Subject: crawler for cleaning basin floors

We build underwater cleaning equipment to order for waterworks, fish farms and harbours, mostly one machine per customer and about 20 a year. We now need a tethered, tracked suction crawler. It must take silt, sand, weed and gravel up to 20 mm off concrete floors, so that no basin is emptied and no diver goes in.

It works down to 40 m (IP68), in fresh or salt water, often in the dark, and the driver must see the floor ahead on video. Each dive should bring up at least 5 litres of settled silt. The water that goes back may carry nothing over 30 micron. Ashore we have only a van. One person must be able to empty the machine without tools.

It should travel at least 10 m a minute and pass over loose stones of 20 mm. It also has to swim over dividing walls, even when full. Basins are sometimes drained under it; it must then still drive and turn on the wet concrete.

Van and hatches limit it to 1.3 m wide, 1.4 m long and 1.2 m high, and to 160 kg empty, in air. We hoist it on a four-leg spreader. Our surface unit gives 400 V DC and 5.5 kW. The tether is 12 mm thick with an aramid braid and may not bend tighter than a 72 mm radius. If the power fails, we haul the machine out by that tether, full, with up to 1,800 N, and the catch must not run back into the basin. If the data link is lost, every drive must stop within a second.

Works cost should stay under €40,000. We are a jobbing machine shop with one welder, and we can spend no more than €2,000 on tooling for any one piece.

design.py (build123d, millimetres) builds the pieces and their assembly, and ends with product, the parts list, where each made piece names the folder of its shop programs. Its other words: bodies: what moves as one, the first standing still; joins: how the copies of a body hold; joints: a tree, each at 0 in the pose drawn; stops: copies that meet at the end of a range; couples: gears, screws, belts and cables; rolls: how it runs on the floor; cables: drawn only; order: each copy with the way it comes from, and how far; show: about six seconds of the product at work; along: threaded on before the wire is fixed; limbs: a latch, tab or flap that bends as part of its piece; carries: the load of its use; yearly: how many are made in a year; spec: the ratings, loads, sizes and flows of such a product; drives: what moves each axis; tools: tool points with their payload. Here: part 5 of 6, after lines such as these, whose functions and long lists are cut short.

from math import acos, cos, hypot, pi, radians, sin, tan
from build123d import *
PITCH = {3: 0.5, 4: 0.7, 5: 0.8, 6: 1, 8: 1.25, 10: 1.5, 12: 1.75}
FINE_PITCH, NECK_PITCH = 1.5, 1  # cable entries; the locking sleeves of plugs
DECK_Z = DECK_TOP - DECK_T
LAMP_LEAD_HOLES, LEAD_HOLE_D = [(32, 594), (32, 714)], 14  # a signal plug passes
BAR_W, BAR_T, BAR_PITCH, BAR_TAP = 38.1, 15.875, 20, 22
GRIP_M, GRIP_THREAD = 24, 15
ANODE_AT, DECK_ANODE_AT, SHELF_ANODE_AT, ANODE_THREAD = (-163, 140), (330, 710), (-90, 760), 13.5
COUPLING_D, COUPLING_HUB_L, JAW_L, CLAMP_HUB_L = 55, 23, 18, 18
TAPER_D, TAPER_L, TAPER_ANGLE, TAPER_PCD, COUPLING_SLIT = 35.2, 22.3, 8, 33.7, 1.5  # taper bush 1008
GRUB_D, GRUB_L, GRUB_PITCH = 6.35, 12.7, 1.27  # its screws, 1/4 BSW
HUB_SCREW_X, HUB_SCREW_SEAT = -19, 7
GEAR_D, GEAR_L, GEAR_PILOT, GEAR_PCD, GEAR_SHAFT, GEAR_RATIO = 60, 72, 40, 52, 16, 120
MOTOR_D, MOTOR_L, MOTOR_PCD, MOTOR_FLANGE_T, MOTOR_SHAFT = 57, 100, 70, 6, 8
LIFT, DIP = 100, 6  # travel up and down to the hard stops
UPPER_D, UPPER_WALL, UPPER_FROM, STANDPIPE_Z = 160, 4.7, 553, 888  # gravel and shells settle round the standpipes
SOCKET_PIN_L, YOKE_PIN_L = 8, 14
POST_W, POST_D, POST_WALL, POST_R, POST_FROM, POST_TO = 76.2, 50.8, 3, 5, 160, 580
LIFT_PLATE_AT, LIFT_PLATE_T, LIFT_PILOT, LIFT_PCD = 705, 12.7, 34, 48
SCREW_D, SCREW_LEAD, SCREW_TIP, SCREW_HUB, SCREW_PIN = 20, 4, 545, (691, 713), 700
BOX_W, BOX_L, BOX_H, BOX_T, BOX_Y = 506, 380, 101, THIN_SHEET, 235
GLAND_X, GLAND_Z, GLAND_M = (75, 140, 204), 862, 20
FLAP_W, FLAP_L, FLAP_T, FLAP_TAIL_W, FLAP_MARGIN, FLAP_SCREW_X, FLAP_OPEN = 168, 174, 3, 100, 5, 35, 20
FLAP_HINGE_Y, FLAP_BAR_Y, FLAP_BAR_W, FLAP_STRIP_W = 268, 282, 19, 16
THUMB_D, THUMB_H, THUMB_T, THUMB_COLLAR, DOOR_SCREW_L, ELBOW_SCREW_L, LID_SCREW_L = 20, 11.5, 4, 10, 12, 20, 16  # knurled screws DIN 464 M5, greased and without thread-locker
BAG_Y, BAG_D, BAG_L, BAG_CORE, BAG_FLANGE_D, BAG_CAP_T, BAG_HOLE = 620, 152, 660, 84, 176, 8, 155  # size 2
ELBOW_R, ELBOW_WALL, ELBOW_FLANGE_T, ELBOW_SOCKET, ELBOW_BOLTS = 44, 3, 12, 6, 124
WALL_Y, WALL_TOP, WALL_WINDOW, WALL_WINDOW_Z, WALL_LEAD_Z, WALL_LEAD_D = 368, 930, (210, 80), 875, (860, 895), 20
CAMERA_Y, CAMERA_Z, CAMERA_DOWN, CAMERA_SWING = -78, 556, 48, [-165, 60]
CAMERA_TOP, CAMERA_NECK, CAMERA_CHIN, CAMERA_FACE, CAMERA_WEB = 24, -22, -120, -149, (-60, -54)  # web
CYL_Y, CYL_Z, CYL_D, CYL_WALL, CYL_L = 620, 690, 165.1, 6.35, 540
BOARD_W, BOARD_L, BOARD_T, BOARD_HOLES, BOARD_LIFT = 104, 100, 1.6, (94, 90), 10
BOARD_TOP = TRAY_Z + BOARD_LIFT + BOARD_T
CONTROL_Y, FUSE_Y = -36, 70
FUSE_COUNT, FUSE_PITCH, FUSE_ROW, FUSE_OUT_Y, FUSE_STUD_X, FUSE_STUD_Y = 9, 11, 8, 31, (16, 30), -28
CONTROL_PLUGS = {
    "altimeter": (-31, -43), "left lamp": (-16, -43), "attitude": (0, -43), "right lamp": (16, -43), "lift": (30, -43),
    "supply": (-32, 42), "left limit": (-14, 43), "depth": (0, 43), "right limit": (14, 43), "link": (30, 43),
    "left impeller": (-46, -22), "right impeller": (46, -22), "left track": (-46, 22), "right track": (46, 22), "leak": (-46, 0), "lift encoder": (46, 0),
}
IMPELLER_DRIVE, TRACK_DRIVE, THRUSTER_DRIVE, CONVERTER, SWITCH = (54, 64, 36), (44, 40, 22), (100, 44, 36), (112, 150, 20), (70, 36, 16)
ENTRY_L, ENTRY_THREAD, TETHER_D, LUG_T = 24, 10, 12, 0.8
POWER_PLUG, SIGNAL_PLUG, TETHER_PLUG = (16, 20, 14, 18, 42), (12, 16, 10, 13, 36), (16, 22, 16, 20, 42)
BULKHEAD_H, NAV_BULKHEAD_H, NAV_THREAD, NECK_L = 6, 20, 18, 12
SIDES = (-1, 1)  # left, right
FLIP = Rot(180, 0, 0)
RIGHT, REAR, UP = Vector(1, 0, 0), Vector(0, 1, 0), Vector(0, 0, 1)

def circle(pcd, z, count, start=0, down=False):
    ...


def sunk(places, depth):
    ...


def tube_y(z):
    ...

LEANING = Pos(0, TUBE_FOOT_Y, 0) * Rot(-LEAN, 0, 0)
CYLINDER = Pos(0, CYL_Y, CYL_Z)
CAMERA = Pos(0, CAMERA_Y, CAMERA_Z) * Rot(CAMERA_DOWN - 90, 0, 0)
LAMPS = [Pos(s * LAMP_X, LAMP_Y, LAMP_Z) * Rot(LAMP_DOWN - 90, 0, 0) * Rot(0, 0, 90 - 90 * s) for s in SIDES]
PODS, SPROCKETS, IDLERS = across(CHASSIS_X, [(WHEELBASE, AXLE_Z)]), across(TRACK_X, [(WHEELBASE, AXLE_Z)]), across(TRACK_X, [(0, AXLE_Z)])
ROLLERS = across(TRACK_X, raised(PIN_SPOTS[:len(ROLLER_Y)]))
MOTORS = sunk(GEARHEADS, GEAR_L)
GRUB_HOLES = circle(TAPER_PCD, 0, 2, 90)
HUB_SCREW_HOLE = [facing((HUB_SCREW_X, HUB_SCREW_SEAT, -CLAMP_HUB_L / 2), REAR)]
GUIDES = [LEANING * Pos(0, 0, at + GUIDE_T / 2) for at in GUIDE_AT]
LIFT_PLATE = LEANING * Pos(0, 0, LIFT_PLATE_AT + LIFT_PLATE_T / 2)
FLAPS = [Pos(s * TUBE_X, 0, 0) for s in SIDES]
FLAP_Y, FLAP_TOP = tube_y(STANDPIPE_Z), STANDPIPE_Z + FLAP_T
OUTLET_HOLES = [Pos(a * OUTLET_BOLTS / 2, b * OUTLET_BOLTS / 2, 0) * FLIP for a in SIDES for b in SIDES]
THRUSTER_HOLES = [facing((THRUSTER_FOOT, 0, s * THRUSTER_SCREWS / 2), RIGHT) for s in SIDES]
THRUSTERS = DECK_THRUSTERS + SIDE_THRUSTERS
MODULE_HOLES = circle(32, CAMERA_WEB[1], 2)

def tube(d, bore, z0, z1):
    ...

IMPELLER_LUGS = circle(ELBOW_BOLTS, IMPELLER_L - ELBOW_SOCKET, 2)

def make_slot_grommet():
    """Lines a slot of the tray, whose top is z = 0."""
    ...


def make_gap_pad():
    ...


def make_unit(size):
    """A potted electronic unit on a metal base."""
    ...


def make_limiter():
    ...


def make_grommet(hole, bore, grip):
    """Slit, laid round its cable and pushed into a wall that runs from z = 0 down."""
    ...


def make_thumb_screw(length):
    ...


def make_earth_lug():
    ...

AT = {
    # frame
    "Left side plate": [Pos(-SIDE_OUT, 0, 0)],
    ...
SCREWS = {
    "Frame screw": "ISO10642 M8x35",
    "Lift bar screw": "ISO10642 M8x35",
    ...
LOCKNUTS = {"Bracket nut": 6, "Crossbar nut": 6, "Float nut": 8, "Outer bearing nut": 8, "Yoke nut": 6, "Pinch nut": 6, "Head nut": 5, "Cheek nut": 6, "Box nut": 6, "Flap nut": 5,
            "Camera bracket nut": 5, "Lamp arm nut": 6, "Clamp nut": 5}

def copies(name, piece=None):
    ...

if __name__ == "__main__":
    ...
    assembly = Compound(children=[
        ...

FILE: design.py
        *copies("Ethernet switch", make_unit(SWITCH)),  # Ethernet switch
        *copies("Board standoff", tube(4.2, 3, 0, BOARD_LIFT)),  # Board standoff
        *copies("Tube bush insert", tube(5, 4, -5, 0)),  # Tube bush insert
        *copies("Lid sleeve", make_limiter()),  # Lid sleeve
        *copies("Wall grommet", make_grommet(WALL_LEAD_D, 9.2, BOX_T)),  # Wall grommet
        *copies("Slot grommet", make_slot_grommet()),  # Slot grommet
        *copies("Post grommet", make_grommet(LEAD_HOLE_D, 6.2, POST_WALL)),  # Post grommet
        *copies("Gap pad", make_gap_pad()),  # Gap pad
        *copies("Earth lug", make_earth_lug()),  # Earth lug
        *copies("Frame screw"),  # Frame screw
        *copies("Lift bar screw"),  # Lift bar screw
        *copies("Tether bar screw"),  # Tether bar screw
        *copies("Tether bell screw"),  # Tether bell screw
        *copies("Chassis screw"),  # Chassis screw
        *copies("Low bar screw"),  # Low bar screw
        *copies("Deck screw"),  # Deck screw
        *copies("Corner screw"),  # Corner screw
        *copies("Bracket screw"),  # Bracket screw
        *copies("Crossbar end screw"),  # Crossbar end screw
        *copies("Crossbar screw"),  # Crossbar screw
        *copies("Float bolt"),  # Float bolt
        *copies("Trim bolt"),  # Trim bolt
        *copies("Anode screw"),  # Anode screw
        *copies("Deck anode screw"),  # Deck anode screw
        *copies("Skid screw"),  # Skid screw
        *copies("Skid tab screw"),  # Skid tab screw
        *copies("Sprocket screw"),  # Sprocket screw
        *copies("Outer bearing screw"),  # Outer bearing screw
        *copies("Idler screw"),  # Idler screw
        *copies("Axle screw"),  # Axle screw
        *copies("Jack screw"),  # Jack screw
        *copies("Track plate screw"),  # Track plate screw
        *copies("Gearhead screw"),  # Gearhead screw
        *copies("Coupling clamp screw"),  # Coupling clamp screw
        *copies("Gearhead plate screw"),  # Gearhead plate screw
        *copies("Motor screw"),  # Motor screw
        *copies("Can screw"),  # Can screw
        *copies("Pod screw"),  # Pod screw
        *copies("Tube bush screw"),  # Tube bush screw
        *copies("Yoke bolt"),  # Yoke bolt
        *copies("Pinch bolt"),  # Pinch bolt
        *copies("Head screw"),  # Head screw
        *copies("Nozzle screw"),  # Nozzle screw
        *copies("Lip screw"),  # Lip screw
        *copies("Plug screw"),  # Plug screw
        *copies("Foot screw"),  # Foot screw
        *copies("Foot end screw"),  # Foot end screw
        *copies("Lead nut screw"),  # Lead nut screw
        *copies("Lift motor screw"),  # Lift motor screw
        *copies("Anchor bolt"),  # Anchor bolt
        *copies("Cheek screw"),  # Cheek screw
        *copies("Cheek bolt"),  # Cheek bolt
        *copies("Limit switch screw"),  # Limit switch screw
        *copies("Box bolt"),  # Box bolt
        *copies("Spacer screw"),  # Spacer screw
        *copies("Clip screw", make_thumb_screw(DOOR_SCREW_L)),  # Clip screw
        *copies("Flap plate screw"),  # Flap plate screw
        *copies("Flap strip screw"),  # Flap strip screw
        *copies("Impeller screw"),  # Impeller screw
        *copies("Lid screw", make_thumb_screw(LID_SCREW_L)),  # Lid screw
        *copies("Nav screw"),  # Nav screw
        *copies("Sensor screw"),  # Sensor screw
        *copies("Deck thruster screw"),  # Deck thruster screw
        *copies("Side thruster screw"),  # Side thruster screw
        *copies("Camera bracket screw"),  # Camera bracket screw
        *copies("Camera shell screw"),  # Camera shell screw
        *copies("Bezel screw"),  # Bezel screw
        *copies("Camera module screw"),  # Camera module screw
        *copies("Lamp arm screw"),  # Lamp arm screw
        *copies("Lamp boss screw"),  # Lamp boss screw
        *copies("Clamp screw"),  # Clamp screw
        *copies("Cylinder screw"),  # Cylinder screw
        *copies("Tray screw"),  # Tray screw
        *copies("Dock screw"),  # Dock screw
        *copies("Runner screw"),  # Runner screw
        *copies("Rail screw"),  # Rail screw
        *copies("Keeper screw"),  # Keeper screw
        *copies("Wedge screw"),  # Wedge screw
        *copies("Earth screw"),  # Earth screw
        *copies("Unit screw"),  # Unit screw
        *copies("Board screw"),  # Board screw
        *copies("Saddle bolt"),  # Saddle bolt
        *copies("Bracket nut"),  # Bracket nut
        *copies("Crossbar nut"),  # Crossbar nut
        *copies("Float nut"),  # Float nut
        *copies("Outer bearing nut"),  # Outer bearing nut
        *copies("Yoke nut"),  # Yoke nut
        *copies("Pinch nut"),  # Pinch nut
        *copies("Head nut"),  # Head nut
        *copies("Cheek nut"),  # Cheek nut
        *copies("Box nut"),  # Box nut
        *copies("Flap nut"),  # Flap nut
        *copies("Camera bracket nut"),  # Camera bracket nut
        *copies("Lamp arm nut"),  # Lamp arm nut
        *copies("Clamp nut"),  # Clamp nut
    ])


# ================================================================ the product
ALU, ALU_SHEET, STAINLESS, ACETAL = "aluminium 6061-T6", "aluminium 5052-H32", "stainless steel 316", "acetal (POM)"
BLACK, PALE = "#1e2124 anodised aluminium", "#a9c8cd paint"
A4 = {"material": STAINLESS, "finish": "stainless steel"}
GEARHEAD = "planetary gearbox 60 mm 120:1, 44 Nm rated, 70 Nm peak, 16 mm shaft"
TRACK_MOTOR = "brushless motor 48 V 200 W 3000 rpm with magnetic encoder"
LIFT_MOTOR = "submersible geared DC motor 24 V 40 W 150 rpm 2 Nm with Hall encoder, 1 kN axial load"
LEAD_SCREW = "lead screw Tr20x4 with flanged acetal nut"
IMPELLER = "flooded brushless motor 48 V 700 W 4500 rpm with impeller and duct, silicon-carbide bearings for sandy water"
THRUSTER = "flooded ducted thruster 48 V 450 W 80 N"
DOCK = "blind-mate drawer connector, floating, 18 x 30 A and 30 signal contacts"


def made(material, finish):
    return {"material": material, "finish": finish}


def bought(name, material, finish, grams, thread_list=None):
    return {"bought": name, "material": material, "finish": finish, "grams": grams} | ({"threads": thread_list} if thread_list else {})


def point(place, x=0, y=0, z=0):
    return tuple(round(v, 3) for v in (place * Pos(x, y, z)).position)


def axis_of(place, way=UP):
    return tuple(round(v, 6) for v in (place * Pos(way)).position - place.position)


def threads(places, m, depth, pitch=None, male=False):
    return [{"male": male, "d": m, "pitch": pitch or PITCH[m], "from": point(p), "to": point(p, z=-depth)} for p in places]


def entry(name, m, thread=10):
    return bought(f"{name} M{m}x1.5 with face O-ring", ALU, BLACK, 1.2 * m, threads([Pos()], m, thread, FINE_PITCH, True))


def bulkhead(name, size, grams, height=BULKHEAD_H, thread=ENTRY_THREAD):
    both = threads([Pos()], size[0], thread, FINE_PITCH, True) + threads([Pos(0, 0, height + NECK_L)], size[2], NECK_L, NECK_PITCH, True)
    return bought(f"wet-mate bulkhead connector M{size[0]}x1.5 with face O-ring, {name}", ALU, BLACK, grams, both)


def cable_plug(name, size, grams):
    return bought(f"wet-mate cable plug with locking sleeve, {name}", ACETAL, "black plastic", grams, threads([FLIP], size[2], NECK_L, NECK_PITCH))


def thumb_screw(length, grams):
    return bought(f"knurled thumb screw DIN 464 M5x{length}, A4", STAINLESS, "stainless steel", grams, threads([Pos()], 5, length, male=True))


def split_gland(finish):
    return bought(f"split cable gland M{GLAND_M}x1.5", "PA6", finish, 12, threads([Pos()], GLAND_M, ENTRY_THREAD, FINE_PITCH, True))


# Four anodes guard the aluminium: one wired to each track frame, one on the deck and one on the shelf. Their seats and all threads are masked, so the bolted pieces are in circuit.
MADE = {
    "Left side plate": made("HDPE", "black plastic"),
    "Right side plate": made("HDPE", "black plastic"),
    "Deck": made(ALU, BLACK),
    "Shelf": made(ALU_SHEET, BLACK),
    "Crossbar": made("phenolic laminate", "#262b2e plastic"),
    "Frame bar": made(ALU, BLACK),
    "Chassis bar": made(ALU, BLACK),
    "Lift bar": made(ALU, BLACK),
    "Stand off": made(ALU, BLACK),
    "Corner bracket": made(STAINLESS, "stainless steel"),
    "Thruster bracket": made(ALU, BLACK),
    "Thruster mount": made(ALU_SHEET, BLACK),
    "Skid": made(ALU_SHEET, BLACK),
    "Float": made("foam", "#e6e6b4 plastic"),
    "Trim float": made("foam", "dark grey plastic"),
    "Upper float": made("foam", "dark grey plastic"),
    "Float sleeve": made(STAINLESS, "stainless steel"),
    "Inner track plate": made(ALU, BLACK),
    "Outer track plate": made(ALU, BLACK),
    "Drum": made(ACETAL, "black plastic"),
    "Star wheel": made(ACETAL, "black plastic"),
    "Sprocket hub": made(STAINLESS, "stainless steel"),
    "Hub cap": made(STAINLESS, "stainless steel"),
    "Idler hub": made(ALU, BLACK),
    "Idler disc": made(ACETAL, "black plastic"),
    "Idler axle": made(STAINLESS, "stainless steel"),
    "Idler fork": made(STAINLESS, "stainless steel"),
    "Jack bar": made(ALU, BLACK) | {"threads": threads([Pos(0, 0, BAR_T / 2)], 12, BAR_T)},
    "Road roller": made("HDPE", "black plastic"),
    "Roller pin": made(ALU, BLACK),
    "Bearing housing": made(ALU, BLACK),
    "Sprocket shaft": made(STAINLESS, "stainless steel"),
    "Gearhead plate": made(ALU, "aluminium"),
    "Motor can": made(ALU, BLACK),
    "Can cap": made(ALU, BLACK),
    "Upper tube": made("PVC", "black plastic"),
    "Tube flange": made("PETG", "black plastic"),
    "Tube bush": made(ACETAL, "black plastic"),
    "Lower tube": made("PVC", "black plastic"),
    "Yoke": made("PVC", "black plastic"),
    "Head sleeve": made("HDPE", "#161e33 plastic"),
    "Nozzle": made("HDPE", "#161e33 plastic"),
    "Lip": made("rubber EPDM", "black rubber"),
    "Post": made(ALU, BLACK),
    "Post plug": made(ALU, BLACK),
    "Foot plate": made(ALU, "#c9cdd0 anodised aluminium"),
    "Guide": made(ACETAL, "black plastic"),
    "Anchor guide": made(ACETAL, "black plastic"),
    "Lift stop": made(STAINLESS, "stainless steel"),
    "Lift motor plate": made(ALU, BLACK),
    "Left cheek": made(ALU_SHEET, BLACK),
    "Right cheek": made(ALU_SHEET, BLACK),
    "Box trough": made(ALU_SHEET, PALE),
    "Box side": made(ALU_SHEET, PALE),
    "Box rim": made(ALU_SHEET, PALE),
    "Box spacer": made(ACETAL, "black plastic"),
    "Filter wall": made(ALU_SHEET, PALE),
    "Filter clip": made(ALU_SHEET, BLACK),
    "Outlet elbow": made("ASA", "black plastic"),
    "Lid gasket": made("foam", "light grey rubber"),
    "Lid": made("PC", "clear"),
    "Nav pod": made(ACETAL, "black plastic"),
    "Nav cover": made(ACETAL, "black plastic"),
    "Camera bracket": made(ALU_SHEET, BLACK),
    "Camera barrel": made(ALU, "#a08c50 anodised aluminium"),
    "Camera cap": made(ALU, BLACK),
    "Camera port": made(ALU, BLACK),
    "Camera bezel": made(ALU, BLACK),
    "Camera window": made("acrylic", "clear"),
    "Lamp boss": made(ALU, BLACK),
    "Lamp clamp A": made("ASA", "black plastic"),
    "Lamp clamp B": made("ASA", "black plastic"),
    "Cylinder tube": made(ALU, BLACK),
    "Cylinder cap": made(ALU, BLACK),
    "Tray": made(ALU_SHEET, "aluminium"),
    "Tray runner": made(ACETAL, "white plastic"),
    "Heat rail": made(ALU, "aluminium"),
    "Control board": made("FR4", "green"),
    "Fuse board": made("FR4", "green"),
    "Cradle": made("HDPE", "black plastic"),
    "Arch": made("HDPE", "black plastic"),
    "Lamp arm": made(ALU, BLACK),
    "Tether bar": made(ALU, BLACK),
    "Tether bell": made(ALU, BLACK),
    "Heat shoe": made(ALU, "aluminium"),
    "Flap bar": made(ALU_SHEET, PALE),
    "Flap": made("rubber EPDM", "black rubber"),
    "Flap plate": made(ALU_SHEET, PALE),
    "Flap strip": made(ALU_SHEET, PALE),
    "Dump door": made(ALU_SHEET, PALE),
    "Door gasket": made("rubber EPDM", "light grey rubber"),
}
BOUGHT = {
    "Float washer": {"bought": "ISO7089 M8"} | A4,
    "Trim washer": {"bought": "ISO7089 M8"} | A4,
    "Anchor washer": {"bought": "ISO7089 M8"} | A4,
    "Crossbar washer": {"bought": "ISO7089 M6"} | A4,
    "Yoke washer": {"bought": "ISO7089 M6"} | A4,
    "Pinch washer": {"bought": "ISO7089 M6"} | A4,
    "Nav washer": {"bought": "ISO7089 M5"} | A4,
    "Flap washer": {"bought": "ISO7089 M5"} | A4,
    "Anode washer": {"bought": "ISO7089 M8"} | A4,
    "Idler washer": {"bought": "ISO7089 M6"} | A4,
    "Lamp boss washer": {"bought": "ISO7089 M6"} | A4,
    "Saddle washer": {"bought": "ISO7089 M6"} | A4,
    "Friction washer": {"bought": "NYLON M8", "finish": "black plastic"},
    "Pivot washer": {"bought": "ISO7089 M8"} | A4,
    "Disc springs": bought("eight disc springs DIN 2093 A16 in series, 16 x 8.2 x 0.9, free height 10", "stainless spring steel 301", "stainless steel", 8),
    "Camera pivot screw": bought("shoulder screw ISO 7379 8x16, M6, A4", STAINLESS, "stainless steel", 14, threads([Pos()], 6, 11, male=True)),
    "Serrated washer": bought("serrated lock washer DIN 6798 A 5.3, A4", STAINLESS, "stainless steel", 0.3),
    "Jack nut": {"bought": "ISO4032 M12"} | A4,
    "Gland nut": bought(f"split locknut M{GLAND_M}x1.5", "PA6", "black plastic", 2, threads([Pos(0, 0, 6)], GLAND_M, 6, FINE_PITCH)),
    "Clip nut": {"bought": "CLINCH M5", "finish": "stainless steel"},
    "Door nut": {"bought": "CLINCH M5", "finish": "stainless steel"},
    "Elbow nut": {"bought": "CLINCH M5", "finish": "stainless steel"},
    "Door screw": thumb_screw(DOOR_SCREW_L, 16),
    "Elbow screw": thumb_screw(ELBOW_SCREW_L, 17),
    "Clip screw": thumb_screw(DOOR_SCREW_L, 16),
    "Lid screw": thumb_screw(LID_SCREW_L, 17),
    "Nav connector nut": {"bought": "ISO4035 M12x1.5"} | A4,
    "Lifting eye": bought("eye bolt DIN 580 M12 A4", STAINLESS, "#6b7276 stainless steel", 170, threads([Pos()], 12, 20.5, male=True)),
    "Anode": bought("sacrificial anode 56 x 30 with M8 insert", "zinc", "dark grey paint", 160, threads([FLIP], 8, ANODE_THREAD)),
    "Tether grip": bought("potted strength termination for a 12 mm aramid tether, M24x1.5, 10 kN", STAINLESS, "#3a3f42 stainless steel", 330, threads([Pos()], GRIP_M, GRIP_THREAD, FINE_PITCH, True)),
    "Track belt": bought("corded rubber track belt 180 x 44 x 48", "rubber", "black rubber", 5300),
    "Idler bush": bought("flanged polymer bush 3/4 x 7/8 x 7/8 inch, water lubricated", ACETAL, "dark grey plastic", 4),
    "Roller bush": bought("flanged polymer bush 5/8 x 3/4 x 7/8 inch, water lubricated", ACETAL, "dark grey plastic", 3),
    "Bearing inner ring": {"bought": "BEARING 6205"},
    "Bearing outer ring": {"bought": "BEARING 6205"},
    "Circlip": bought("internal circlip DIN 472 52x2", "spring steel", "blackened steel", 8) | {"flexible": True},
    "Shaft circlip": bought("external circlip DIN 471 20x1.2, stainless", "stainless spring steel 301", "stainless steel", 1.3) | {"flexible": True},
    "Outer bearing": bought("two-bolt polymer flange bearing, self-aligning, 20 mm, water lubricated", "PA6-GF30", "black plastic", 45),
    "Shaft seal": bought("shaft seal 25x47x12, silicon-carbide faces in an NBR cup, 10 bar", "rubber NBR", "black rubber", 45),
    "Hub key": bought("parallel key DIN 6885 A 8x7x40", STAINLESS, "stainless steel", 17),
    "Coupling key": bought("parallel key DIN 6885 A 6x6x22", STAINLESS, "stainless steel", 6),
    "Coupling": bought("jaw coupling hub size 24 for a taper bush 1008", "steel C45", "blackened steel", 295, threads(GRUB_HOLES, GRUB_D, COUPLING_HUB_L, GRUB_PITCH)),
    "Coupling bush": bought("taper bush 1008, keyed bore 20", "steel C45", "blackened steel", 90),
    "Coupling bush screw": bought("socket set screw 1/4 BSW x 1/2", "steel C45", "blackened steel", 2.5, threads([Pos()], GRUB_D, GRUB_L, GRUB_PITCH, True)),
    "Coupling spider": bought("jaw coupling spider size 24, 98 Shore A, 60 Nm rated, 120 Nm peak", "TPU", "red plastic", 20),
    "Coupling clamp hub": bought("jaw coupling clamp hub size 24, keyed bore 16", "steel C45", "blackened steel", 325, threads(sunk(HUB_SCREW_HOLE, HUB_SCREW_SEAT + COUPLING_SLIT / 2), 6, 16)),
    "Gearhead case": bought(GEARHEAD, "steel C45", "blackened steel", 650, threads(circle(GEAR_PCD, 0, 4, 45), 5, 11) + threads(circle(MOTOR_PCD, -GEAR_L, 4, 45, down=True), 4, 12)),
    "Gearhead output": bought(GEARHEAD, "steel C45", "steel", 400),
    "Gearhead input": bought(GEARHEAD, "steel C45", "steel", 50),
    "Track motor stator": bought(TRACK_MOTOR, ALU, "black paint", 850),
    "Track motor rotor": bought(TRACK_MOTOR, "steel C45", "steel", 300),
    "Pod seal": {"bought": "ORING 86x3.5"},
    "Nav seal": {"bought": "ORING 162x3.5"},
    "Cylinder seal": {"bought": "ORING 149x3.5"},
    "Camera seal": {"bought": "ORING 68x2.5"},
    "Window seal": {"bought": "ORING 56x2.5"},
    "Pod penetrator": entry("cable penetrator", 16),
    "Test plug": bought("screw plug DIN 908 M12x1.5 with O-ring, for the vacuum test", ALU, BLACK, 5, threads([Pos()], 12, ENTRY_THREAD, FINE_PITCH, True)),
    "Power bulkhead": bulkhead("3 x 25 A and 5 signal contacts", POWER_PLUG, 18),
    "Power plug": cable_plug("3 x 25 A and 5 signal contacts", POWER_PLUG, 15),
    "Tether bulkhead": bulkhead("600 V, 2 x 25 A, leading earth and 4 data contacts", TETHER_PLUG, 22),
    "Tether plug": cable_plug("angled, 600 V, 2 x 25 A, leading earth and 4 data contacts", TETHER_PLUG, 26),
    "Signal bulkhead": bulkhead("6 x 3 A", SIGNAL_PLUG, 10),
    "Signal plug": cable_plug("6 x 3 A", SIGNAL_PLUG, 7),
    "Nav connector": bulkhead("6 x 3 A, long body", SIGNAL_PLUG, 18, NAV_BULKHEAD_H, NAV_THREAD),
    "Sensor gland": split_gland("black plastic"),
    "Box gland": split_gland("#7a2a38 plastic"),
    "Vent plug": entry("vent and vacuum-test plug", 16),
    "Camera penetrator": entry("short cable penetrator", 12),
    "Depth sensor": entry("depth and temperature sensor 10 bar 3.3 V", 12),
    "Blank plug": entry("blanking plug", 16),
    "Leak probe": bought("self-adhesive leak probe 3.3 V", "PA6", "yellow plastic", 1),
    "Dock plug": bought(DOCK, "PBT-GF30", "black plastic", 70),
    "Dock socket": bought(DOCK, "PBT-GF30", "black plastic", 80),
    "Head ring": bought("worm-drive hose clamp 140-160, band 14", STAINLESS, "polished stainless steel", 90),
    "Tube band": bought("cable tie 9 x 550, trimmed", "PA6", "black plastic", 9) | {"flexible": True},
    "Altimeter": bought("altimeter 500 kHz 12 V 1 W", ACETAL, "light grey plastic", 70, threads([Pos()], 16, 10, FINE_PITCH, True)),
    "Magnet": {"bought": "MAGNET 10x3"},
    "Lead screw": bought(LEAD_SCREW, STAINLESS, "stainless steel", 420),
    "Lead nut": bought(LEAD_SCREW, ACETAL, "black plastic", 40),
    "Lead screw pin": {"bought": "ISO2338 4x30"} | A4,
    "Socket pin": {"bought": f"ISO2338 4x{SOCKET_PIN_L}"} | A4,
    "Yoke pin": {"bought": f"ISO2338 4x{YOKE_PIN_L}"} | A4,
    "Lift motor case": bought(LIFT_MOTOR, ALU, BLACK, 700, threads(circle(LIFT_PCD, 0, 4, 45, down=True), 5, 10)),
    "Lift motor output": bought(LIFT_MOTOR, STAINLESS, "stainless steel", 100),
    "Limit switch": bought("potted reed limit switch 24 V 0.5 A, pull-in 15 to 20 ampere-turns", "PA6", "black plastic", 6),
    "Impeller body": bought(IMPELLER, "PA6-GF30", "black plastic", 750, threads(OUTLET_HOLES, 5, 10) + threads(IMPELLER_LUGS, 5, 12)),
    "Impeller rotor": bought(IMPELLER, "PA6-GF30", "black plastic", 150),
    "Filter": bought("washable pleated panel filter 230 x 103 x 44, 1 mm stainless mesh, ABS frame", "ABS", "light grey plastic", 260),
    "Filter bag": bought("washable pleated filter bag, size 2, 152 x 660, inside to outside, 25 micron polyester, 2.6 m2", "PET", "dark grey plastic", 800),
    "Bag seal": bought("O-ring 84 x 3.5, EPDM 50 Shore A", "rubber EPDM", "black rubber", 3),
    "Elbow seal": bought("self-adhesive flat sealing ring 84 x 76 x 3, solid EPDM 40 Shore A", "rubber EPDM", "black rubber", 3.5),
    "Filter seal": bought("self-adhesive EPDM sponge gasket 6 x 3", "foam", "black rubber", 3),
    "Strap": bought("releasable cable tie 10 x 1300", "PA6", "black plastic", 20) | {"flexible": True},
    "Cable tie": bought("cable tie 4.6 x 120, trimmed", "PA6", "black plastic", 0.6) | {"flexible": True},
    "Attitude sensor": bought("attitude and heading sensor 12 V 0.5 W", ALU, "orange paint", 90),
    "Thruster body": bought(THRUSTER, "PC", "black plastic", 480, threads(THRUSTER_HOLES, 5, 12)),
    "Propeller": bought(THRUSTER, "PC", "black plastic", 140),
    "Camera module": bought("IP camera module 1080p 12 V 3 W", ALU, "black paint", 90, threads(sunk(MODULE_HOLES, CAMERA_WEB[1]), 3, 8)),
    "Lamp": bought("subsea LED lamp 48 V 20 W 2000 lm", ALU, BLACK, 380),
    "Impeller drive": bought("brushless motor drive 48 V 30 A, CAN, with enable input", ALU, "blue paint", 160),
    "Track drive": bought("brushless servo drive 48 V 4 A with current limit, CAN, encoder and enable inputs", ALU, "blue paint", 55),
    "Thruster drive": bought("four-channel thruster drive 48 V 4 x 15 A, CAN, with enable input", ALU, "red paint", 220),
    "Converter": bought("isolated fixed-ratio DC-DC converter 400 V to 48 V 120 A, 97.5 % efficient", ALU, "aluminium", 850),
    "Ethernet switch": bought("Ethernet switch with serial server, 12 V 1 W, passes 12 V on to the camera", ALU, "grey paint", 40),
    "Board standoff": {"bought": "STANDOFF M3x10"},
    "Tube bush insert": {"bought": "INSERT M4x5"},
    "Lid sleeve": bought("headed compression limiter for M5, 7 long", STAINLESS, "stainless steel", 2),
    "Wall grommet": bought("slit grommet for a 20 hole, bore 9", "rubber EPDM", "black rubber", 3),
    "Slot grommet": bought("edge grommet for 5 mm sheet, cut to length", "rubber EPDM", "black rubber", 5),
    "Post grommet": bought("slit grommet for a 14 hole, bore 6", "rubber EPDM", "black rubber", 1),
    "Gap pad": bought("self-adhesive thermal gap pad 19 x 380 x 4, 5 W/mK, with a slip film", "silicone", "grey rubber", 80),
    "Earth lug": bought("crimp ring terminal M4 for 2.5 mm2", "copper", "tin", 1),
}
PIECES = (
    {name: piece | {"folder": name.lower().replace(" ", "_")} for name, piece in MADE.items()} | BOUGHT
    | {name: {"bought": size} | A4 for name, size in SCREWS.items()}
    | {name: {"bought": f"ISO7040 M{m}"} | A4 for name, m in LOCKNUTS.items()}
)


def every(*names):
    return [f"{name}-{k + 1}" for name in names for k in range(len(AT[name]))]


def share(k, parts, *names):
    """The k-th of so many equal shares of each piece's copies."""
    return [copy for name in names for copy in every(name)[k * len(AT[name]) // parts:(k + 1) * len(AT[name]) // parts]]


def place_of(copy):
    name, _, number = copy.rpartition("-")
    return AT[name][int(number) - 1]


# ---------------------------------------------------------------- what moves
HAND = ("left", "right")
THRUSTER_NAMES = [f"{side} {end} {kind} thruster" for kind in ("deck", "side") for side in HAND for end in ("front", "rear")]
LIFT_WAY = axis_of(LEANING)
# A lamp is set by hand between straight down and level; its cable ends that range, and no stop does
bodies, joints, couples, drives, joins = {"frame": []}, [], [], [], []


def hinge(name, members, place, axis=None, **more):
    bodies[name] = members
    joints.append({"name": name, "type": "hinge", "on": "frame", "moves": name, "at": point(place), "axis": axis or axis_of(place)} | more)


def join(how, firsts, seconds):
    joins.extend([a, b, how] for a, b in zip(firsts, seconds * (len(firsts) // len(seconds)) if len(seconds) == 1 else seconds))


for k, side in enumerate(HAND):
    track, belt, n = f"{side} track", f"Track belt-{k + 1}", k + 1
    star = f"Star wheel-{n}"
    hinge(track, share(2 * k, 4, "Drum") + share(k, 2, "Star wheel", "Sprocket hub", "Hub cap", "Sprocket screw", "Shaft circlip", "Sprocket shaft", "Bearing inner ring", "Hub key", "Coupling key", "Coupling",
                                                 "Coupling bush", "Coupling bush screw", "Coupling spider", "Coupling clamp hub", "Coupling clamp screw", "Gearhead output"), SPROCKETS[k], tuple(RIGHT))
    hinge(f"{side} rotor", share(k, 2, "Track motor rotor", "Gearhead input"), MOTORS[k], tuple(RIGHT))
    hinge(f"{side} idler", share(2 * k + 1, 4, "Drum") + share(k, 2, "Idler hub", "Idler disc", "Idler washer", "Idler screw", "Idler bush"), IDLERS[k], tuple(RIGHT))
    couples.append({"follows": f"{side} rotor", "drive": track, "ratio": GEAR_RATIO, "between": [f"Gearhead input-{n}", f"Gearhead output-{n}"], "unit": True})
    couples.append({"follows": f"{side} idler", "drive": track, "between": [f"Drum-{4 * k + 3}", star], "belt": belt})
    for j in range(4 * k, 4 * k + 4):
        hinge(f"roller {j + 1}", share(j, 8, "Road roller", "Roller bush"), ROLLERS[j], tuple(RIGHT))
        couples.append({"follows": f"roller {j + 1}", "drive": track, "between": [f"Road roller-{j + 1}", star], "belt": belt})
        join("press", share(j, 8, "Roller bush"), share(j, 8, "Road roller"))
    drives.append({"joint": track, "by": share(k, 2, "Track motor stator", "Track motor rotor"), "rated": 25, "peak": 50, "speed": 150})
    hinge(f"{side} impeller", share(k, 2, "Impeller rotor"), AT["Impeller rotor"][k])
    drives.append({"joint": f"{side} impeller", "by": share(k, 2, "Impeller body", "Impeller rotor"), "rated": 1.3, "peak": 2, "speed": 27000})
    hinge(f"{side} lamp", share(k, 2, "Lamp", "Lamp clamp A", "Lamp clamp B", "Clamp screw", "Clamp nut"), LAMPS[k], tuple(RIGHT), holds_by=[f"Lamp clamp A-{n}", f"Lamp boss-{n}"])
    join("press", share(k, 2, "Idler bush"), share(k, 2, "Idler hub"))
    join("press", share(k, 2, "Bearing inner ring"), share(k, 2, "Sprocket shaft"))
for k, name in enumerate(THRUSTER_NAMES):
    hinge(name, share(k, 8, "Propeller"), THRUSTERS[k])
    drives.append({"joint": name, "by": share(k, 8, "Thruster body", "Propeller"), "rated": 1.1, "peak": 1.5, "speed": 18000})

bodies["heads"] = every("Lower tube", "Yoke", "Yoke pin", "Yoke washer", "Yoke bolt", "Yoke nut", "Pinch washer", "Pinch bolt", "Pinch nut", "Head sleeve", "Head ring", "Head screw", "Head nut", "Nozzle", "Nozzle screw", "Lip", "Lip screw",
                        "Post", "Post plug", "Plug screw", "Lift stop", "Post grommet", "Foot plate", "Foot screw", "Foot end screw", "Altimeter", "Magnet", "Lead nut", "Lead nut screw")
joints.append({"name": "head lift", "type": "slide", "on": "frame", "moves": "heads", "at": point(GUIDES[0]), "axis": LIFT_WAY, "range": [-DIP, LIFT]})
hinge("lift screw", every("Lead screw", "Lead screw pin", "Lift motor output"), LIFT_PLATE)
couples.append({"follows": "lift screw", "drive": "head lift", "ratio": -360 / SCREW_LEAD, "between": every("Lead screw", "Lead nut"), "unit": True})
drives.append({"joint": "head lift", "by": every("Lift motor case", "Lift motor output"), "rated": 500, "peak": 900, "speed": 10})
hinge("camera", every("Camera barrel", "Camera cap", "Camera port", "Camera bezel", "Camera window", "Window seal", "Camera seal", "Camera shell screw", "Bezel screw", "Camera module", "Camera module screw",
                      "Camera penetrator", "Friction washer", "Pivot washer", "Disc springs", "Camera pivot screw"), CAMERA, tuple(RIGHT), range=CAMERA_SWING, holds_by=["Friction washer-1", "Camera bracket-1"])

join("press", every("Shaft seal"), every("Bearing housing"))
join("clamp", every("Coupling clamp hub"), every("Gearhead output"))
join("press", every("Lead screw pin"), every("Lead screw"))
join("press", every("Board standoff"), every("Tray"))
join("glue", every("Upper tube"), every("Tube flange"))  # epoxy
join("glue", every("Socket pin"), every("Tube flange"))
join("clamp", 2 * every("Yoke"), every("Lower tube"))
join("glue", every("Yoke pin"), every("Yoke"))
join("glue", every("Magnet"), every("Post"))  # potted in epoxy, which keeps the water off it
join("glue", every("Gap pad"), every("Heat shoe"))
join("glue", every("Leak probe"), every("Cylinder cap")[1:])
join("press", every("Clip nut"), every("Filter wall"))
join("glue", every("Filter seal"), every("Filter"))
join("glue", every("Elbow seal"), every("Outlet elbow"))
join("glue", every("Door gasket"), every("Dump door"))
join("press", every("Elbow nut"), every("Deck"))
for k in range(2):
    join("press", share(k, 2, "Tube bush insert"), share(k, 2, "Tube bush"))  # knurled, and set hot
    join("press", share(k, 2, "Door nut"), share(k, 2, "Box side"))
join("clamp", every("Head ring"), every("Head sleeve"))
join("weld", every("Box side", "Box rim", "Filter wall"), every("Box trough"))  # TIG, outside seams; its floor is bedded on the flanges in sealant
join("weld", every("Box side"), every("Box rim"))
join("weld", every("Box side"), every("Filter wall"))
join("weld", every("Box side"), every("Flap bar"))
join("tie", every("Strap"), every("Lid"))
join("tie", every("Tube band"), every("Upper tube")[:1])

FLAP_NAMES = [f"{side} flap" for side in HAND]
limbs = [{"name": name, "of": f"Flap-{k + 1}", "box": [[-FLAP_W, FLAP_Y - FLAP_L, STANDPIPE_Z - 1], [FLAP_W, FLAP_HINGE_Y, FLAP_TOP + 1]], "at": point(FLAPS[k], 0, FLAP_HINGE_Y, STANDPIPE_Z + FLAP_T / 2),
          "axis": [-1, 0, 0], "range": [0, FLAP_OPEN], "with": share(k, 2, "Flap plate", "Flap plate screw", "Flap washer", "Flap nut")} for k, name in enumerate(FLAP_NAMES)]


# ---------------------------------------------------------------- order of assembly
def put(names, way, travel):
    return [{"put": names, "from": tuple(way), "travel": travel}]


def first(names):
    return [{"put": names}]


def fit(names, travel=40, sense=1):
    """Each copy goes on along its own axis; those that come the same way share a step."""
    ways = {}
    for copy in names:
        ways.setdefault(tuple(round(v, 4) + 0.0 for v in axis_of(place_of(copy), UP * sense)), []).append(copy)
    return [step for way, group in ways.items() for step in put(group, way, travel)]


def reach(names, *moves):
    return [{"put": names, "path": moves}]


def drive_in(names):
    return fit(names, 8 + max(int(SCREWS[copy.rpartition("-")[0]].split("x")[1]) for copy in names))


def stretched(names):
    return [{"put": names, "in_place": "opened"}]


def aside(name, steps, way, travel):
    return [{"group": name, "steps": steps}, *put([f"@{name}"], way, travel)]


def pod_steps(k):
    out, mine = RIGHT * SIDES[k], lambda *names: share(k, 2, *names)
    bearing = lambda j: share(2 * k + j, 4, "Bearing inner ring", "Bearing outer ring")
    shaft = first(mine("Sprocket shaft")) + put(bearing(0), out, 170) + put(bearing(1), -out, 50) + fit(mine("Coupling key"), 15)
    gearmotor = (first(mine("Gearhead case", "Gearhead output", "Gearhead input")) + put(mine("Gearhead plate"), out, 45) + drive_in(mine("Gearhead screw"))
                 + fit(mine("Coupling clamp hub"), 30) + drive_in(mine("Coupling clamp screw")) + fit(mine("Coupling spider"), 25)
                 + put(mine("Track motor stator", "Track motor rotor"), -out, 30) + drive_in(mine("Motor screw")))
    cap = first(mine("Can cap")) + stretched(share(2 + k, 4, "Pod seal")) + fit(mine("Pod penetrator", "Test plug"), 20)
    return (first(mine("Bearing housing")) + aside(f"shaft {k + 1}", shaft, -out, 290) + stretched(mine("Circlip")) + put(mine("Shaft seal"), out, 155) + fit(mine("Hub key"), 15)
            + fit(mine("Coupling"), 75) + fit(mine("Coupling bush"), 75) + fit(mine("Coupling bush screw"), 65)
            + aside(f"gearmotor {k + 1}", gearmotor, -out, 50) + drive_in(mine("Gearhead plate screw")) + stretched(share(k, 4, "Pod seal"))
            + put(mine("Motor can"), -out, 250) + drive_in(share(k, 4, "Can screw")) + aside(f"can cap {k + 1}", cap, -out, 45) + drive_in(share(2 + k, 4, "Can screw")))


def track_steps(k):
    out, mine = RIGHT * SIDES[k], lambda *names: share(k, 2, *names)
    drum = lambda j: put([f"Drum-{4 * k + j}"], out, 180)
    sprocket = first(mine("Sprocket hub")) + drum(1) + put(mine("Star wheel"), out, 60) + drum(2) + put(mine("Hub cap"), out, 70) + drive_in(mine("Sprocket screw"))
    idler = first(mine("Idler hub")) + drum(3) + put(mine("Idler disc"), out, 120) + drum(4) + fit(mine("Idler washer"), 65) + drive_in(mine("Idler screw")) + fit(mine("Idler bush"), 30) + put(mine("Idler axle"), out, 190)
    steps = first(mine("Inner track plate")) + aside(f"pod {k + 1}", pod_steps(k), -out, 205) + drive_in(mine("Pod screw"))
    steps += aside(f"sprocket {k + 1}", sprocket, out, 185) + stretched(mine("Shaft circlip"))
    steps += aside(f"idler {k + 1}", idler + put(mine("Idler fork"), REAR, 110), out, 30) + drive_in(mine("Axle screw")[1:])
    steps += put(mine("Jack bar"), out, 30) + put(mine("Roller pin"), out, 30) + drive_in(mine("Track plate screw")[1::2])
    for j in range(4 * k, 4 * k + 4):
        steps += aside(f"roller {j + 1}", first(share(j, 8, "Road roller")) + fit(share(j, 8, "Roller bush"), 30), out, 195)
    steps += [{"put": mine("Track belt"), "in_place": "wound"}]  # the endless belt slips on from the side, with the idler slid back
    plate = first(mine("Outer track plate")) + fit(mine("Outer bearing"), 10) + drive_in(mine("Outer bearing screw")) + fit(mine("Outer bearing nut"), 15)
    return steps + aside(f"outer plate {k + 1}", plate, out, 30) + drive_in(mine("Track plate screw")[::2] + mine("Axle screw")[:1])


def cylinder_steps():
    tray = (first(every("Tray")) + put(every("Board standoff"), -UP, 15) + fit(every("Slot grommet"), 15) + fit(every("Impeller drive", "Track drive", "Thruster drive", "Converter", "Ethernet switch")) + drive_in(every("Unit screw"))
            + put(every("Control board", "Fuse board"), UP, 30) + drive_in(every("Board screw")) + put(every("Tray runner"), -UP, 20) + put(every("Dock socket"), UP, 40) + drive_in(every("Runner screw")))
    entries = every("Power bulkhead", "Tether bulkhead", "Signal bulkhead", "Vent plug", "Depth sensor", "Blank plug")

    def cap(k):
        mine = lambda *names: share(k, 2, *names)
        return first(mine("Cylinder cap")) + stretched(mine("Cylinder seal")) + fit([e for e in entries if (place_of(e).position.Y > CYL_Y) == k], 20) + fit(mine("Earth lug"), 10) + drive_in(mine("Earth screw"))

    front = cap(0) + fit(every("Dock plug"), 20) + drive_in(every("Dock screw"))
    rear = cap(1) + fit(every("Leak probe"), 10) + aside("tray", tray, -REAR, 30) + drive_in(every("Tray screw"))
    for k, s in enumerate(SIDES):
        mine = lambda *names: share(k, 2, *names)
        lock = first(mine("Heat rail")) + put(mine("Heat shoe"), RIGHT * s, 15) + drive_in(mine("Keeper screw")) + fit(mine("Gap pad"), 10)
        rear += aside(f"wedge lock {k + 1}", lock, UP, 60) + drive_in(mine("Rail screw"))
    return first(every("Cylinder tube")) + aside("rear cap", rear, REAR, 500) + drive_in(every("Wedge screw")) + aside("front cap", front, -REAR, 60) + fit(every("Serrated washer"), 10) + drive_in(every("Cylinder screw"))


def lift_steps():
    up, rear = Vector(LIFT_WAY), Vector(axis_of(LEANING, REAR))
    motor = first(every("Lift motor case", "Lift motor output")) + put(every("Lift motor plate"), -up, 35) + drive_in(every("Lift motor screw"))
    cheek = first(every("Right cheek")) + fit(every("Limit switch"), 15) + drive_in(every("Limit switch screw"))
    yoke = first(every("Yoke")) + put(every("Lower tube"), up, 200) + fit(every("Yoke pin"), 20) + fit(every("Pinch washer"), 10) + drive_in(every("Pinch bolt")) + fit(every("Pinch nut"), 15)
    steps = first(every("Post")) + put(["Post plug-1"], up, 55) + fit(every("Lift stop"), 10) + drive_in(share(0, 2, "Plug screw")) + fit(every("Magnet"), 10)
    steps += put(every("Lead screw", "Lead nut"), up, 45) + drive_in(every("Lead nut screw")) + aside("lift motor", motor, up, 35) + put(every("Lead screw pin"), -rear, 40)
    steps += put(every("Anchor guide"), -up, 385) + put(every("Guide"), -up, 325) + put(every("Left cheek"), -RIGHT, 30) + aside("right cheek", cheek, RIGHT, 30) + drive_in(every("Cheek screw"))
    steps += aside("yoke", yoke, -up, 450) + fit(every("Yoke washer"), 10) + drive_in(every("Yoke bolt")) + fit(every("Yoke nut"), 20) + fit(every("Post grommet"), 15)
    steps += put(["Post plug-2"], -up, 55) + drive_in(share(1, 2, "Plug screw")) + put(every("Foot plate"), -up, 20) + drive_in(every("Foot screw", "Foot end screw")) + fit(every("Altimeter"), 20)
    for k in range(2):
        mine = lambda *names: share(k, 2, *names)
        steps += aside(f"sleeve {k + 1}", first(mine("Head sleeve")) + put(mine("Head ring"), up, 25), -up, 55) + drive_in(mine("Head screw"))
        for nut in mine("Head nut"):
            steps += reach([nut], axis_of(place_of(nut), UP * 15), tuple(-up * 80))
        nozzle = first(mine("Nozzle")) + put(mine("Lip"), -up, 35) + drive_in(mine("Lip screw"))
        steps += aside(f"nozzle {k + 1}", nozzle, -up, 30) + drive_in(mine("Nozzle screw"))
    return steps


def box_steps():
    wall = first(every("Filter wall")) + fit(every("Clip nut"), 10)
    steps = first(every("Box trough"))
    for k, s in enumerate(SIDES):
        steps += aside(f"box side {k + 1}", first(share(k, 2, "Box side")) + fit(share(k, 2, "Door nut"), 10), RIGHT * s, 20)
    steps += aside("filter wall", wall, UP, 110) + put(every("Flap bar"), UP, 50) + put(every("Box rim"), UP, 20)
    steps += fit(every("Sensor gland", "Box gland"), 20) + fit(every("Gland nut"), 15) + put(every("Impeller body", "Impeller rotor"), REAR, 70)
    steps += reach(every("Impeller screw"), (0, -100, 0), (0, 0, 130))  # through the windows of the wall
    for k, s in enumerate(SIDES):
        steps += aside(f"door {k + 1}", first(share(k, 2, "Dump door")) + put(share(k, 2, "Door gasket"), -RIGHT * s, 10), RIGHT * s, 15)
    return steps + fit(every("Door screw"), 20) + fit(every("Wall grommet"), 15)


def catch_steps(k):
    """The flap, the bag and the elbow of one side."""
    mine = lambda *names: share(k, 2, *names)
    flap = first(mine("Flap plate")) + put(mine("Flap"), -UP, 10) + drive_in(mine("Flap plate screw")) + fit(mine("Flap washer"), 15) + fit(mine("Flap nut"), 15)
    elbow = first(mine("Outlet elbow")) + put(mine("Elbow seal"), -REAR, 15) + stretched(mine("Bag seal"))
    return (aside(f"flap {k + 1}", flap, UP, 80) + put(mine("Flap strip"), UP, 60) + drive_in(mine("Flap strip screw")) + put(mine("Filter bag"), UP, BAG_L + 10)
            + [{"group": f"elbow {k + 1}", "steps": elbow}] + reach([f"@elbow {k + 1}"], (0, ELBOW_SOCKET + 2, 0), (0, 0, 130)))


def lid_steps():
    pod = first(every("Nav pod")) + fit(every("Nav connector"), 25) + reach(every("Nav connector nut"), (15, 0, 0), (0, 0, 70)) + put(every("Attitude sensor"), UP, 80) + drive_in(every("Sensor screw"))
    pod += fit(every("Signal plug")[-1:], 20) + aside("nav cover", first(every("Nav cover")) + stretched(every("Nav seal")), UP, 25)
    return pod + put(every("Lid"), UP, 110) + fit(every("Nav washer"), 10) + drive_in(every("Nav screw"))


def camera_steps():
    back = Vector(axis_of(CAMERA))
    steps = first(every("Camera barrel")) + put(every("Camera module"), -back, 90) + drive_in(every("Camera module screw")) + stretched(every("Camera seal"))
    steps += put(every("Camera cap"), back, 25) + put(every("Camera port"), -back, 25) + drive_in(every("Camera shell screw")) + fit(every("Camera penetrator"), 20)
    steps += aside("window", first(every("Camera window")) + stretched(every("Window seal")), -back, 20) + put(every("Camera bezel"), -back, 15) + drive_in(every("Bezel screw"))
    return steps + fit(share(0, 2, "Friction washer"), 10)


def assembly_order():
    up = Vector(LIFT_WAY)
    steps = track_steps(0) + put(every("Chassis bar")[:2], RIGHT, 30) + aside("right track", track_steps(1), RIGHT, 30) + drive_in(every("Low bar screw"))
    for k, s in enumerate(SIDES):  # the tensioners go in through the outer plates' windows, and are set from there
        steps += reach(share(k, 2, "Jack nut"), (0, 15, 0), (s * 125, 0, 0)) + reach(share(k, 2, "Jack screw"), (0, 200, 0), (s * 125, 0, 0))
    steps += put(every("Skid"), -UP, 90) + drive_in(every("Skid screw", "Skid tab screw")) + put(every("Chassis bar")[2:], UP, 40) + put(every("Stand off"), UP, 40)
    steps += put(every("Left side plate"), UP, 120) + put(every("Right side plate"), UP, 120) + drive_in(every("Chassis screw"))
    for k, s in enumerate(SIDES):
        arm = first(share(k, 2, "Lamp arm")) + fit(share(k, 2, "Lamp boss", "Lamp boss washer"), 20) + drive_in(share(k, 2, "Lamp boss screw"))
        steps += aside(f"lamp arm {k + 1}", arm, -RIGHT * s, 20)
    steps += drive_in(every("Lamp arm screw")) + fit(every("Lamp arm nut"), 15)
    steps += put(every("Trim float"), UP, 600) + fit(every("Float sleeve")[6:10], 80) + fit(every("Trim washer")[:4], 20) + drive_in(every("Trim bolt")[:4])
    steps += put(every("Lift bar"), up, 400) + drive_in(every("Lift bar screw"))
    steps += put(every("Frame bar")[3:], UP, 300) + drive_in(share(0, 2, "Frame screw")[6:] + share(1, 2, "Frame screw")[6:])
    shelf = first(every("Shelf")) + fit(["Anode-4", "Anode washer-4"], 20) + drive_in(["Deck anode screw-2"])
    steps += aside("shelf", shelf, UP, 280) + put(every("Cradle"), UP, 60)
    steps += aside("cylinder", cylinder_steps(), UP, 260) + put(every("Arch"), UP, 170) + fit(every("Saddle washer"), 180) + drive_in(every("Saddle bolt"))
    steps += fit(every("Power plug", "Tether plug") + every("Signal plug")[:-1], 20)
    for k, s in enumerate(SIDES):
        steps += put(share(k, 2, "Corner bracket"), -REAR, 80) + drive_in(share(k, 2, "Corner screw"))
        for j in (2 * k, 2 * k + 1):
            unit = first(share(4 + j, 8, "Thruster body", "Propeller")) + put(share(j, 4, "Thruster bracket"), UP, 20) + drive_in(share(j, 4, "Side thruster screw"))
            steps += aside(f"side thruster {j + 1}", unit, -RIGHT * s, 60)
    steps += drive_in(every("Bracket screw")[:8]) + fit(every("Bracket nut")[:8], 15)
    steps += put(every("Frame bar")[:3], UP, 80) + drive_in(share(0, 2, "Frame screw")[:6] + share(1, 2, "Frame screw")[:6])
    deck = first(every("Deck")) + fit(every("Elbow nut"), 10) + put(every("Box spacer"), UP, 20) + drive_in(every("Spacer screw")) + fit(["Anode-3", "Anode washer-3"], 20) + drive_in(["Deck anode screw-1"])
    deck += put(every("Upper float"), UP, 20) + fit(every("Float sleeve")[10:], 80) + fit(every("Trim washer")[4:], 20) + drive_in(every("Trim bolt")[4:]) + fit(every("Float nut")[6:], 20)
    steps += put(every("Tether bar"), UP, 80) + drive_in(every("Tether bar screw"))
    steps += aside("deck", deck, UP, 70) + drive_in(every("Deck screw")) + fit(every("Lifting eye", "Tether bell"), 30) + drive_in(every("Tether bell screw")) + fit(every("Tether grip"), 25)
    for k in range(2):
        mine = lambda *names: share(k, 2, *names)
        pipe = first(mine("Upper tube")) + put(mine("Tube flange"), up, 180) + fit(mine("Socket pin"), 15)
        bush = first(mine("Tube bush")) + fit(mine("Tube bush insert"), 10)
        steps += aside(f"upper tube {k + 1}", pipe, up, 370) + aside(f"tube bush {k + 1}", bush, -up, 50) + drive_in(mine("Tube bush screw"))
    steps += aside("lift", lift_steps(), -up, 850) + drive_in(every("Cheek bolt")) + reach(every("Cheek nut"), (0, 0, -30), (0, -400, 0))
    steps += fit(every("Anchor washer"), 10) + drive_in(every("Anchor bolt"))
    steps += aside("box", box_steps(), up, 90) + drive_in(every("Box bolt"))
    for k in range(2):
        steps += [{"group": f"filter {k + 1}", "steps": first(share(k, 2, "Filter")) + put(share(k, 2, "Filter seal"), REAR, 10)}, *reach([f"@filter {k + 1}"], (0, -6, 0), (0, 0, 120))]
    steps += put(every("Filter clip"), UP, 100) + fit(every("Clip screw"), 20)
    for s in SIDES:
        steps += reach([nut for nut in every("Box nut") if s * (place_of(nut).position.Y - tube_y(DECK_Z)) > 0], (0, 0, -35), (0, s * 850, 0))
    steps += catch_steps(0) + catch_steps(1) + fit(every("Elbow screw"), 25)
    steps += put(every("Lid gasket"), UP, 20) + aside("lid", lid_steps(), UP, 30) + fit(every("Lid sleeve"), 15) + fit(every("Lid screw"), 24) + [{"put": every("Strap"), "in_place": "tied"}]
    bar = first(every("Crossbar")) + put(every("Camera bracket"), -REAR, 20) + drive_in(every("Camera bracket screw")) + fit(every("Camera bracket nut"), 15)
    steps += aside("crossbar", bar, -REAR, 30) + fit(every("Crossbar washer"), 10) + drive_in(every("Crossbar end screw", "Crossbar screw")) + reach(every("Crossbar nut"), (0, 14, 0), (0, 0, 120), (0, -250, 0))
    steps += aside("camera", camera_steps(), -REAR, 70) + fit(share(1, 2, "Friction washer"), 10) + fit(every("Pivot washer"), 10) + fit(every("Disc springs"), 10) + fit(every("Camera pivot screw"), 34)
    for j in range(4):
        unit = first(share(j, 8, "Thruster body", "Propeller")) + put(share(j, 4, "Thruster mount"), axis_of(THRUSTERS[j], RIGHT), 20) + drive_in(share(j, 4, "Deck thruster screw"))
        steps += aside(f"deck thruster {j + 1}", unit, UP, 110)
    steps += drive_in(every("Bracket screw")[8:]) + fit(every("Bracket nut")[8:], 15)
    for k in range(2):
        rear = Vector(axis_of(LAMPS[k], REAR))
        steps += put(share(k, 2, "Lamp clamp A"), rear, 16) + put(share(k, 2, "Lamp"), -rear, 50) + put(share(k, 2, "Lamp clamp B"), -rear, 45)
    steps += drive_in(every("Clamp screw")) + fit(every("Clamp nut"), 10)
    steps += fit(every("Float"), 20) + fit(every("Float sleeve")[:6], 80) + fit(every("Float washer"), 20) + drive_in(every("Float bolt")) + fit(every("Float nut")[:6], 20)
    return steps + fit(share(0, 2, "Anode", "Anode washer"), 20) + drive_in(every("Anode screw")) + [{"put": every("Cable tie", "Tube band"), "in_place": "tied"}]


# ---------------------------------------------------------------- cables
# Rails
#   400 V DC, 14 A: isolated surface supply, through the latching stop button's contactor, down the tether to the converter.
#     The stop button takes this rail away, and with it every drive; so do the supply's 16 A fuse and its insulation monitor.
#     The tether's earth core ends on a screw of its own in each cap, and serrated washers bond the tube. No other housing holds more than 48 V.
#   48 V, 120 A: converter to fuse board, by two 10 mm2 leads a pole. All drives at their rated torque would take 111 A;
#     the controller adds up their currents and holds the converter to 100 A, which leaves 0.58 kW for the tether's loss.
#     Fuses: 2 x 5 A track drives, 2 x 25 A impeller drives, 4 x 30 A for a pair of thrusters each, 5 A control board.
#   24 V, 3 A (lift), 12 V, 2 A (camera, switch, altimeter, attitude sensor) and 3.3 V (logic, lift encoder, leak probe): on the control board.
# Loads and inputs. Every outside cable ends in a wet-mate plug, which passes the holes on its way; those of the front cap go on through the dock connector.
#   Track motors with encoders: track drives, 8 mm cables to the rear cap. The current limit holds a stalled track to 50 Nm. They brake by shorting the windings.
#   Impellers (15 A, 22 A peak): impeller drives, the two yellow 9 mm cables through the box glands to the front cap. A change of their current shows full bags.
#   Thrusters (9.4 A, 13 A peak): one four-channel drive at each cap, 7 mm cables.
#   Lift motor (1.7 A, limited to 2.1 A) with its encoder: H-bridge and counter on the control board, 7 mm cable. Its current is measured, and a rise on the way down stops it.
#   Limit switches: inputs of the control board, 4 mm cables to the rear cap.
#   Lamps: two low-side switches on the control board, 5 mm cables. Altimeter and attitude sensor: its serial ports.
#   Camera: Ethernet switch, 5 mm cable, whose screen bonds the housing; the switch's serial server links the control board to the tether.
#   Depth sensor: I2C on the control board. Leak probe: an input of it, which drops the enable and calls the surface.
#   A CAN and enable loom joins all drives to the control board, whose watchdog drops the enable 0.5 s after the link is lost.
#   On the control board only plugs of one pin-out are alike: supply VH 2, lift XT30, lamps XH 2, CAN XH 4, serial sensors XH 5,
#     limit switches and leak probe PH 2, depth sensor PH 4, lift encoder PH 5, link PH 6.
# Heat: converter (60 W while it cleans, 123 W at most) and drives pass theirs through tray, wedge locks and gap pads into the tube's wall,
#   and a track motor through its gearhead into the bearing housing; the other motors and the lamps lie in the water.
YELLOW, DARK, RED, BLUE, EARTH = "#e6e61e rubber", "black rubber", "red rubber", "blue rubber", "green rubber"


def cable(d, finish, *corners, radius=0):
    """Straight runs between corners (x, y, z), or (body, (x, y, z)), with a bend at each."""
    owners = [c[0] if len(c) == 2 else "frame" for c in corners]
    points = [Vector(c[1] if len(c) == 2 else c) for c in corners]
    ways = [(b - a).normalized() for a, b in zip(points, points[1:])]
    turns = [0, *(tan(acos(min(a.dot(b), 1)) / 2) for a, b in zip(ways, ways[1:])), 0]
    room = [(b - a).length / max(s + t, 1e-6) * 0.98 for a, b, s, t in zip(points, points[1:], turns, turns[1:])]
    through = [(owners[0], points[0], ways[0])]
    for k in range(1, len(ways)):
        reach = turns[k] * min(radius or 5 * d, room[k - 1], room[k])
        through += [(owners[k], points[k] + way * reach * s, way) for way, s in ((ways[k - 1], -1), (ways[k], 1))] if reach > 0.01 else [(owners[k], points[k], ways[k])]
    through.append((owners[-1], points[-1], ways[-1]))
    kept = [t for k, t in enumerate(through) if k in (0, len(through) - 1) or (t[1] - through[k - 1][1]).length > 2]
    return {"d": d, "finish": finish, "through": [[body, [round(v, 2) for v in p], [round(v, 4) for v in way]] for body, p, way in kept]}


def inside(*corners):
    """Corners given about the middle of the electronics cylinder."""
    return [point(CYLINDER, *c) for c in corners]


def enter(socket, size=POWER_PLUG, lead=30):
    """The straight way into the plug on a bulkhead of the cylinder."""
    return [point(socket, z=BULKHEAD_H + size[4] + z) for z in (lead, 0)]


def leave(socket, lead=20):
    """The straight way out of a bulkhead's inner end, about the middle of the cylinder."""
    return [point(CYLINDER.inverse() * socket, z=-ENTRY_THREAD - z) for z in (0, lead)]


def plug(name, z):
    """The way down from height z into a connector of the control board."""
    x, y = CONTROL_PLUGS[name]
    return [(x, CONTROL_Y + y, z), (x, CONTROL_Y + y, BOARD_TOP + 5)]


def fused(k, z):
    """The way up to height z out of an outlet of the fuse board, counted from its middle."""
    return [(k * FUSE_PITCH, FUSE_Y - FUSE_OUT_Y, h) for h in (BOARD_TOP + 8, z)]
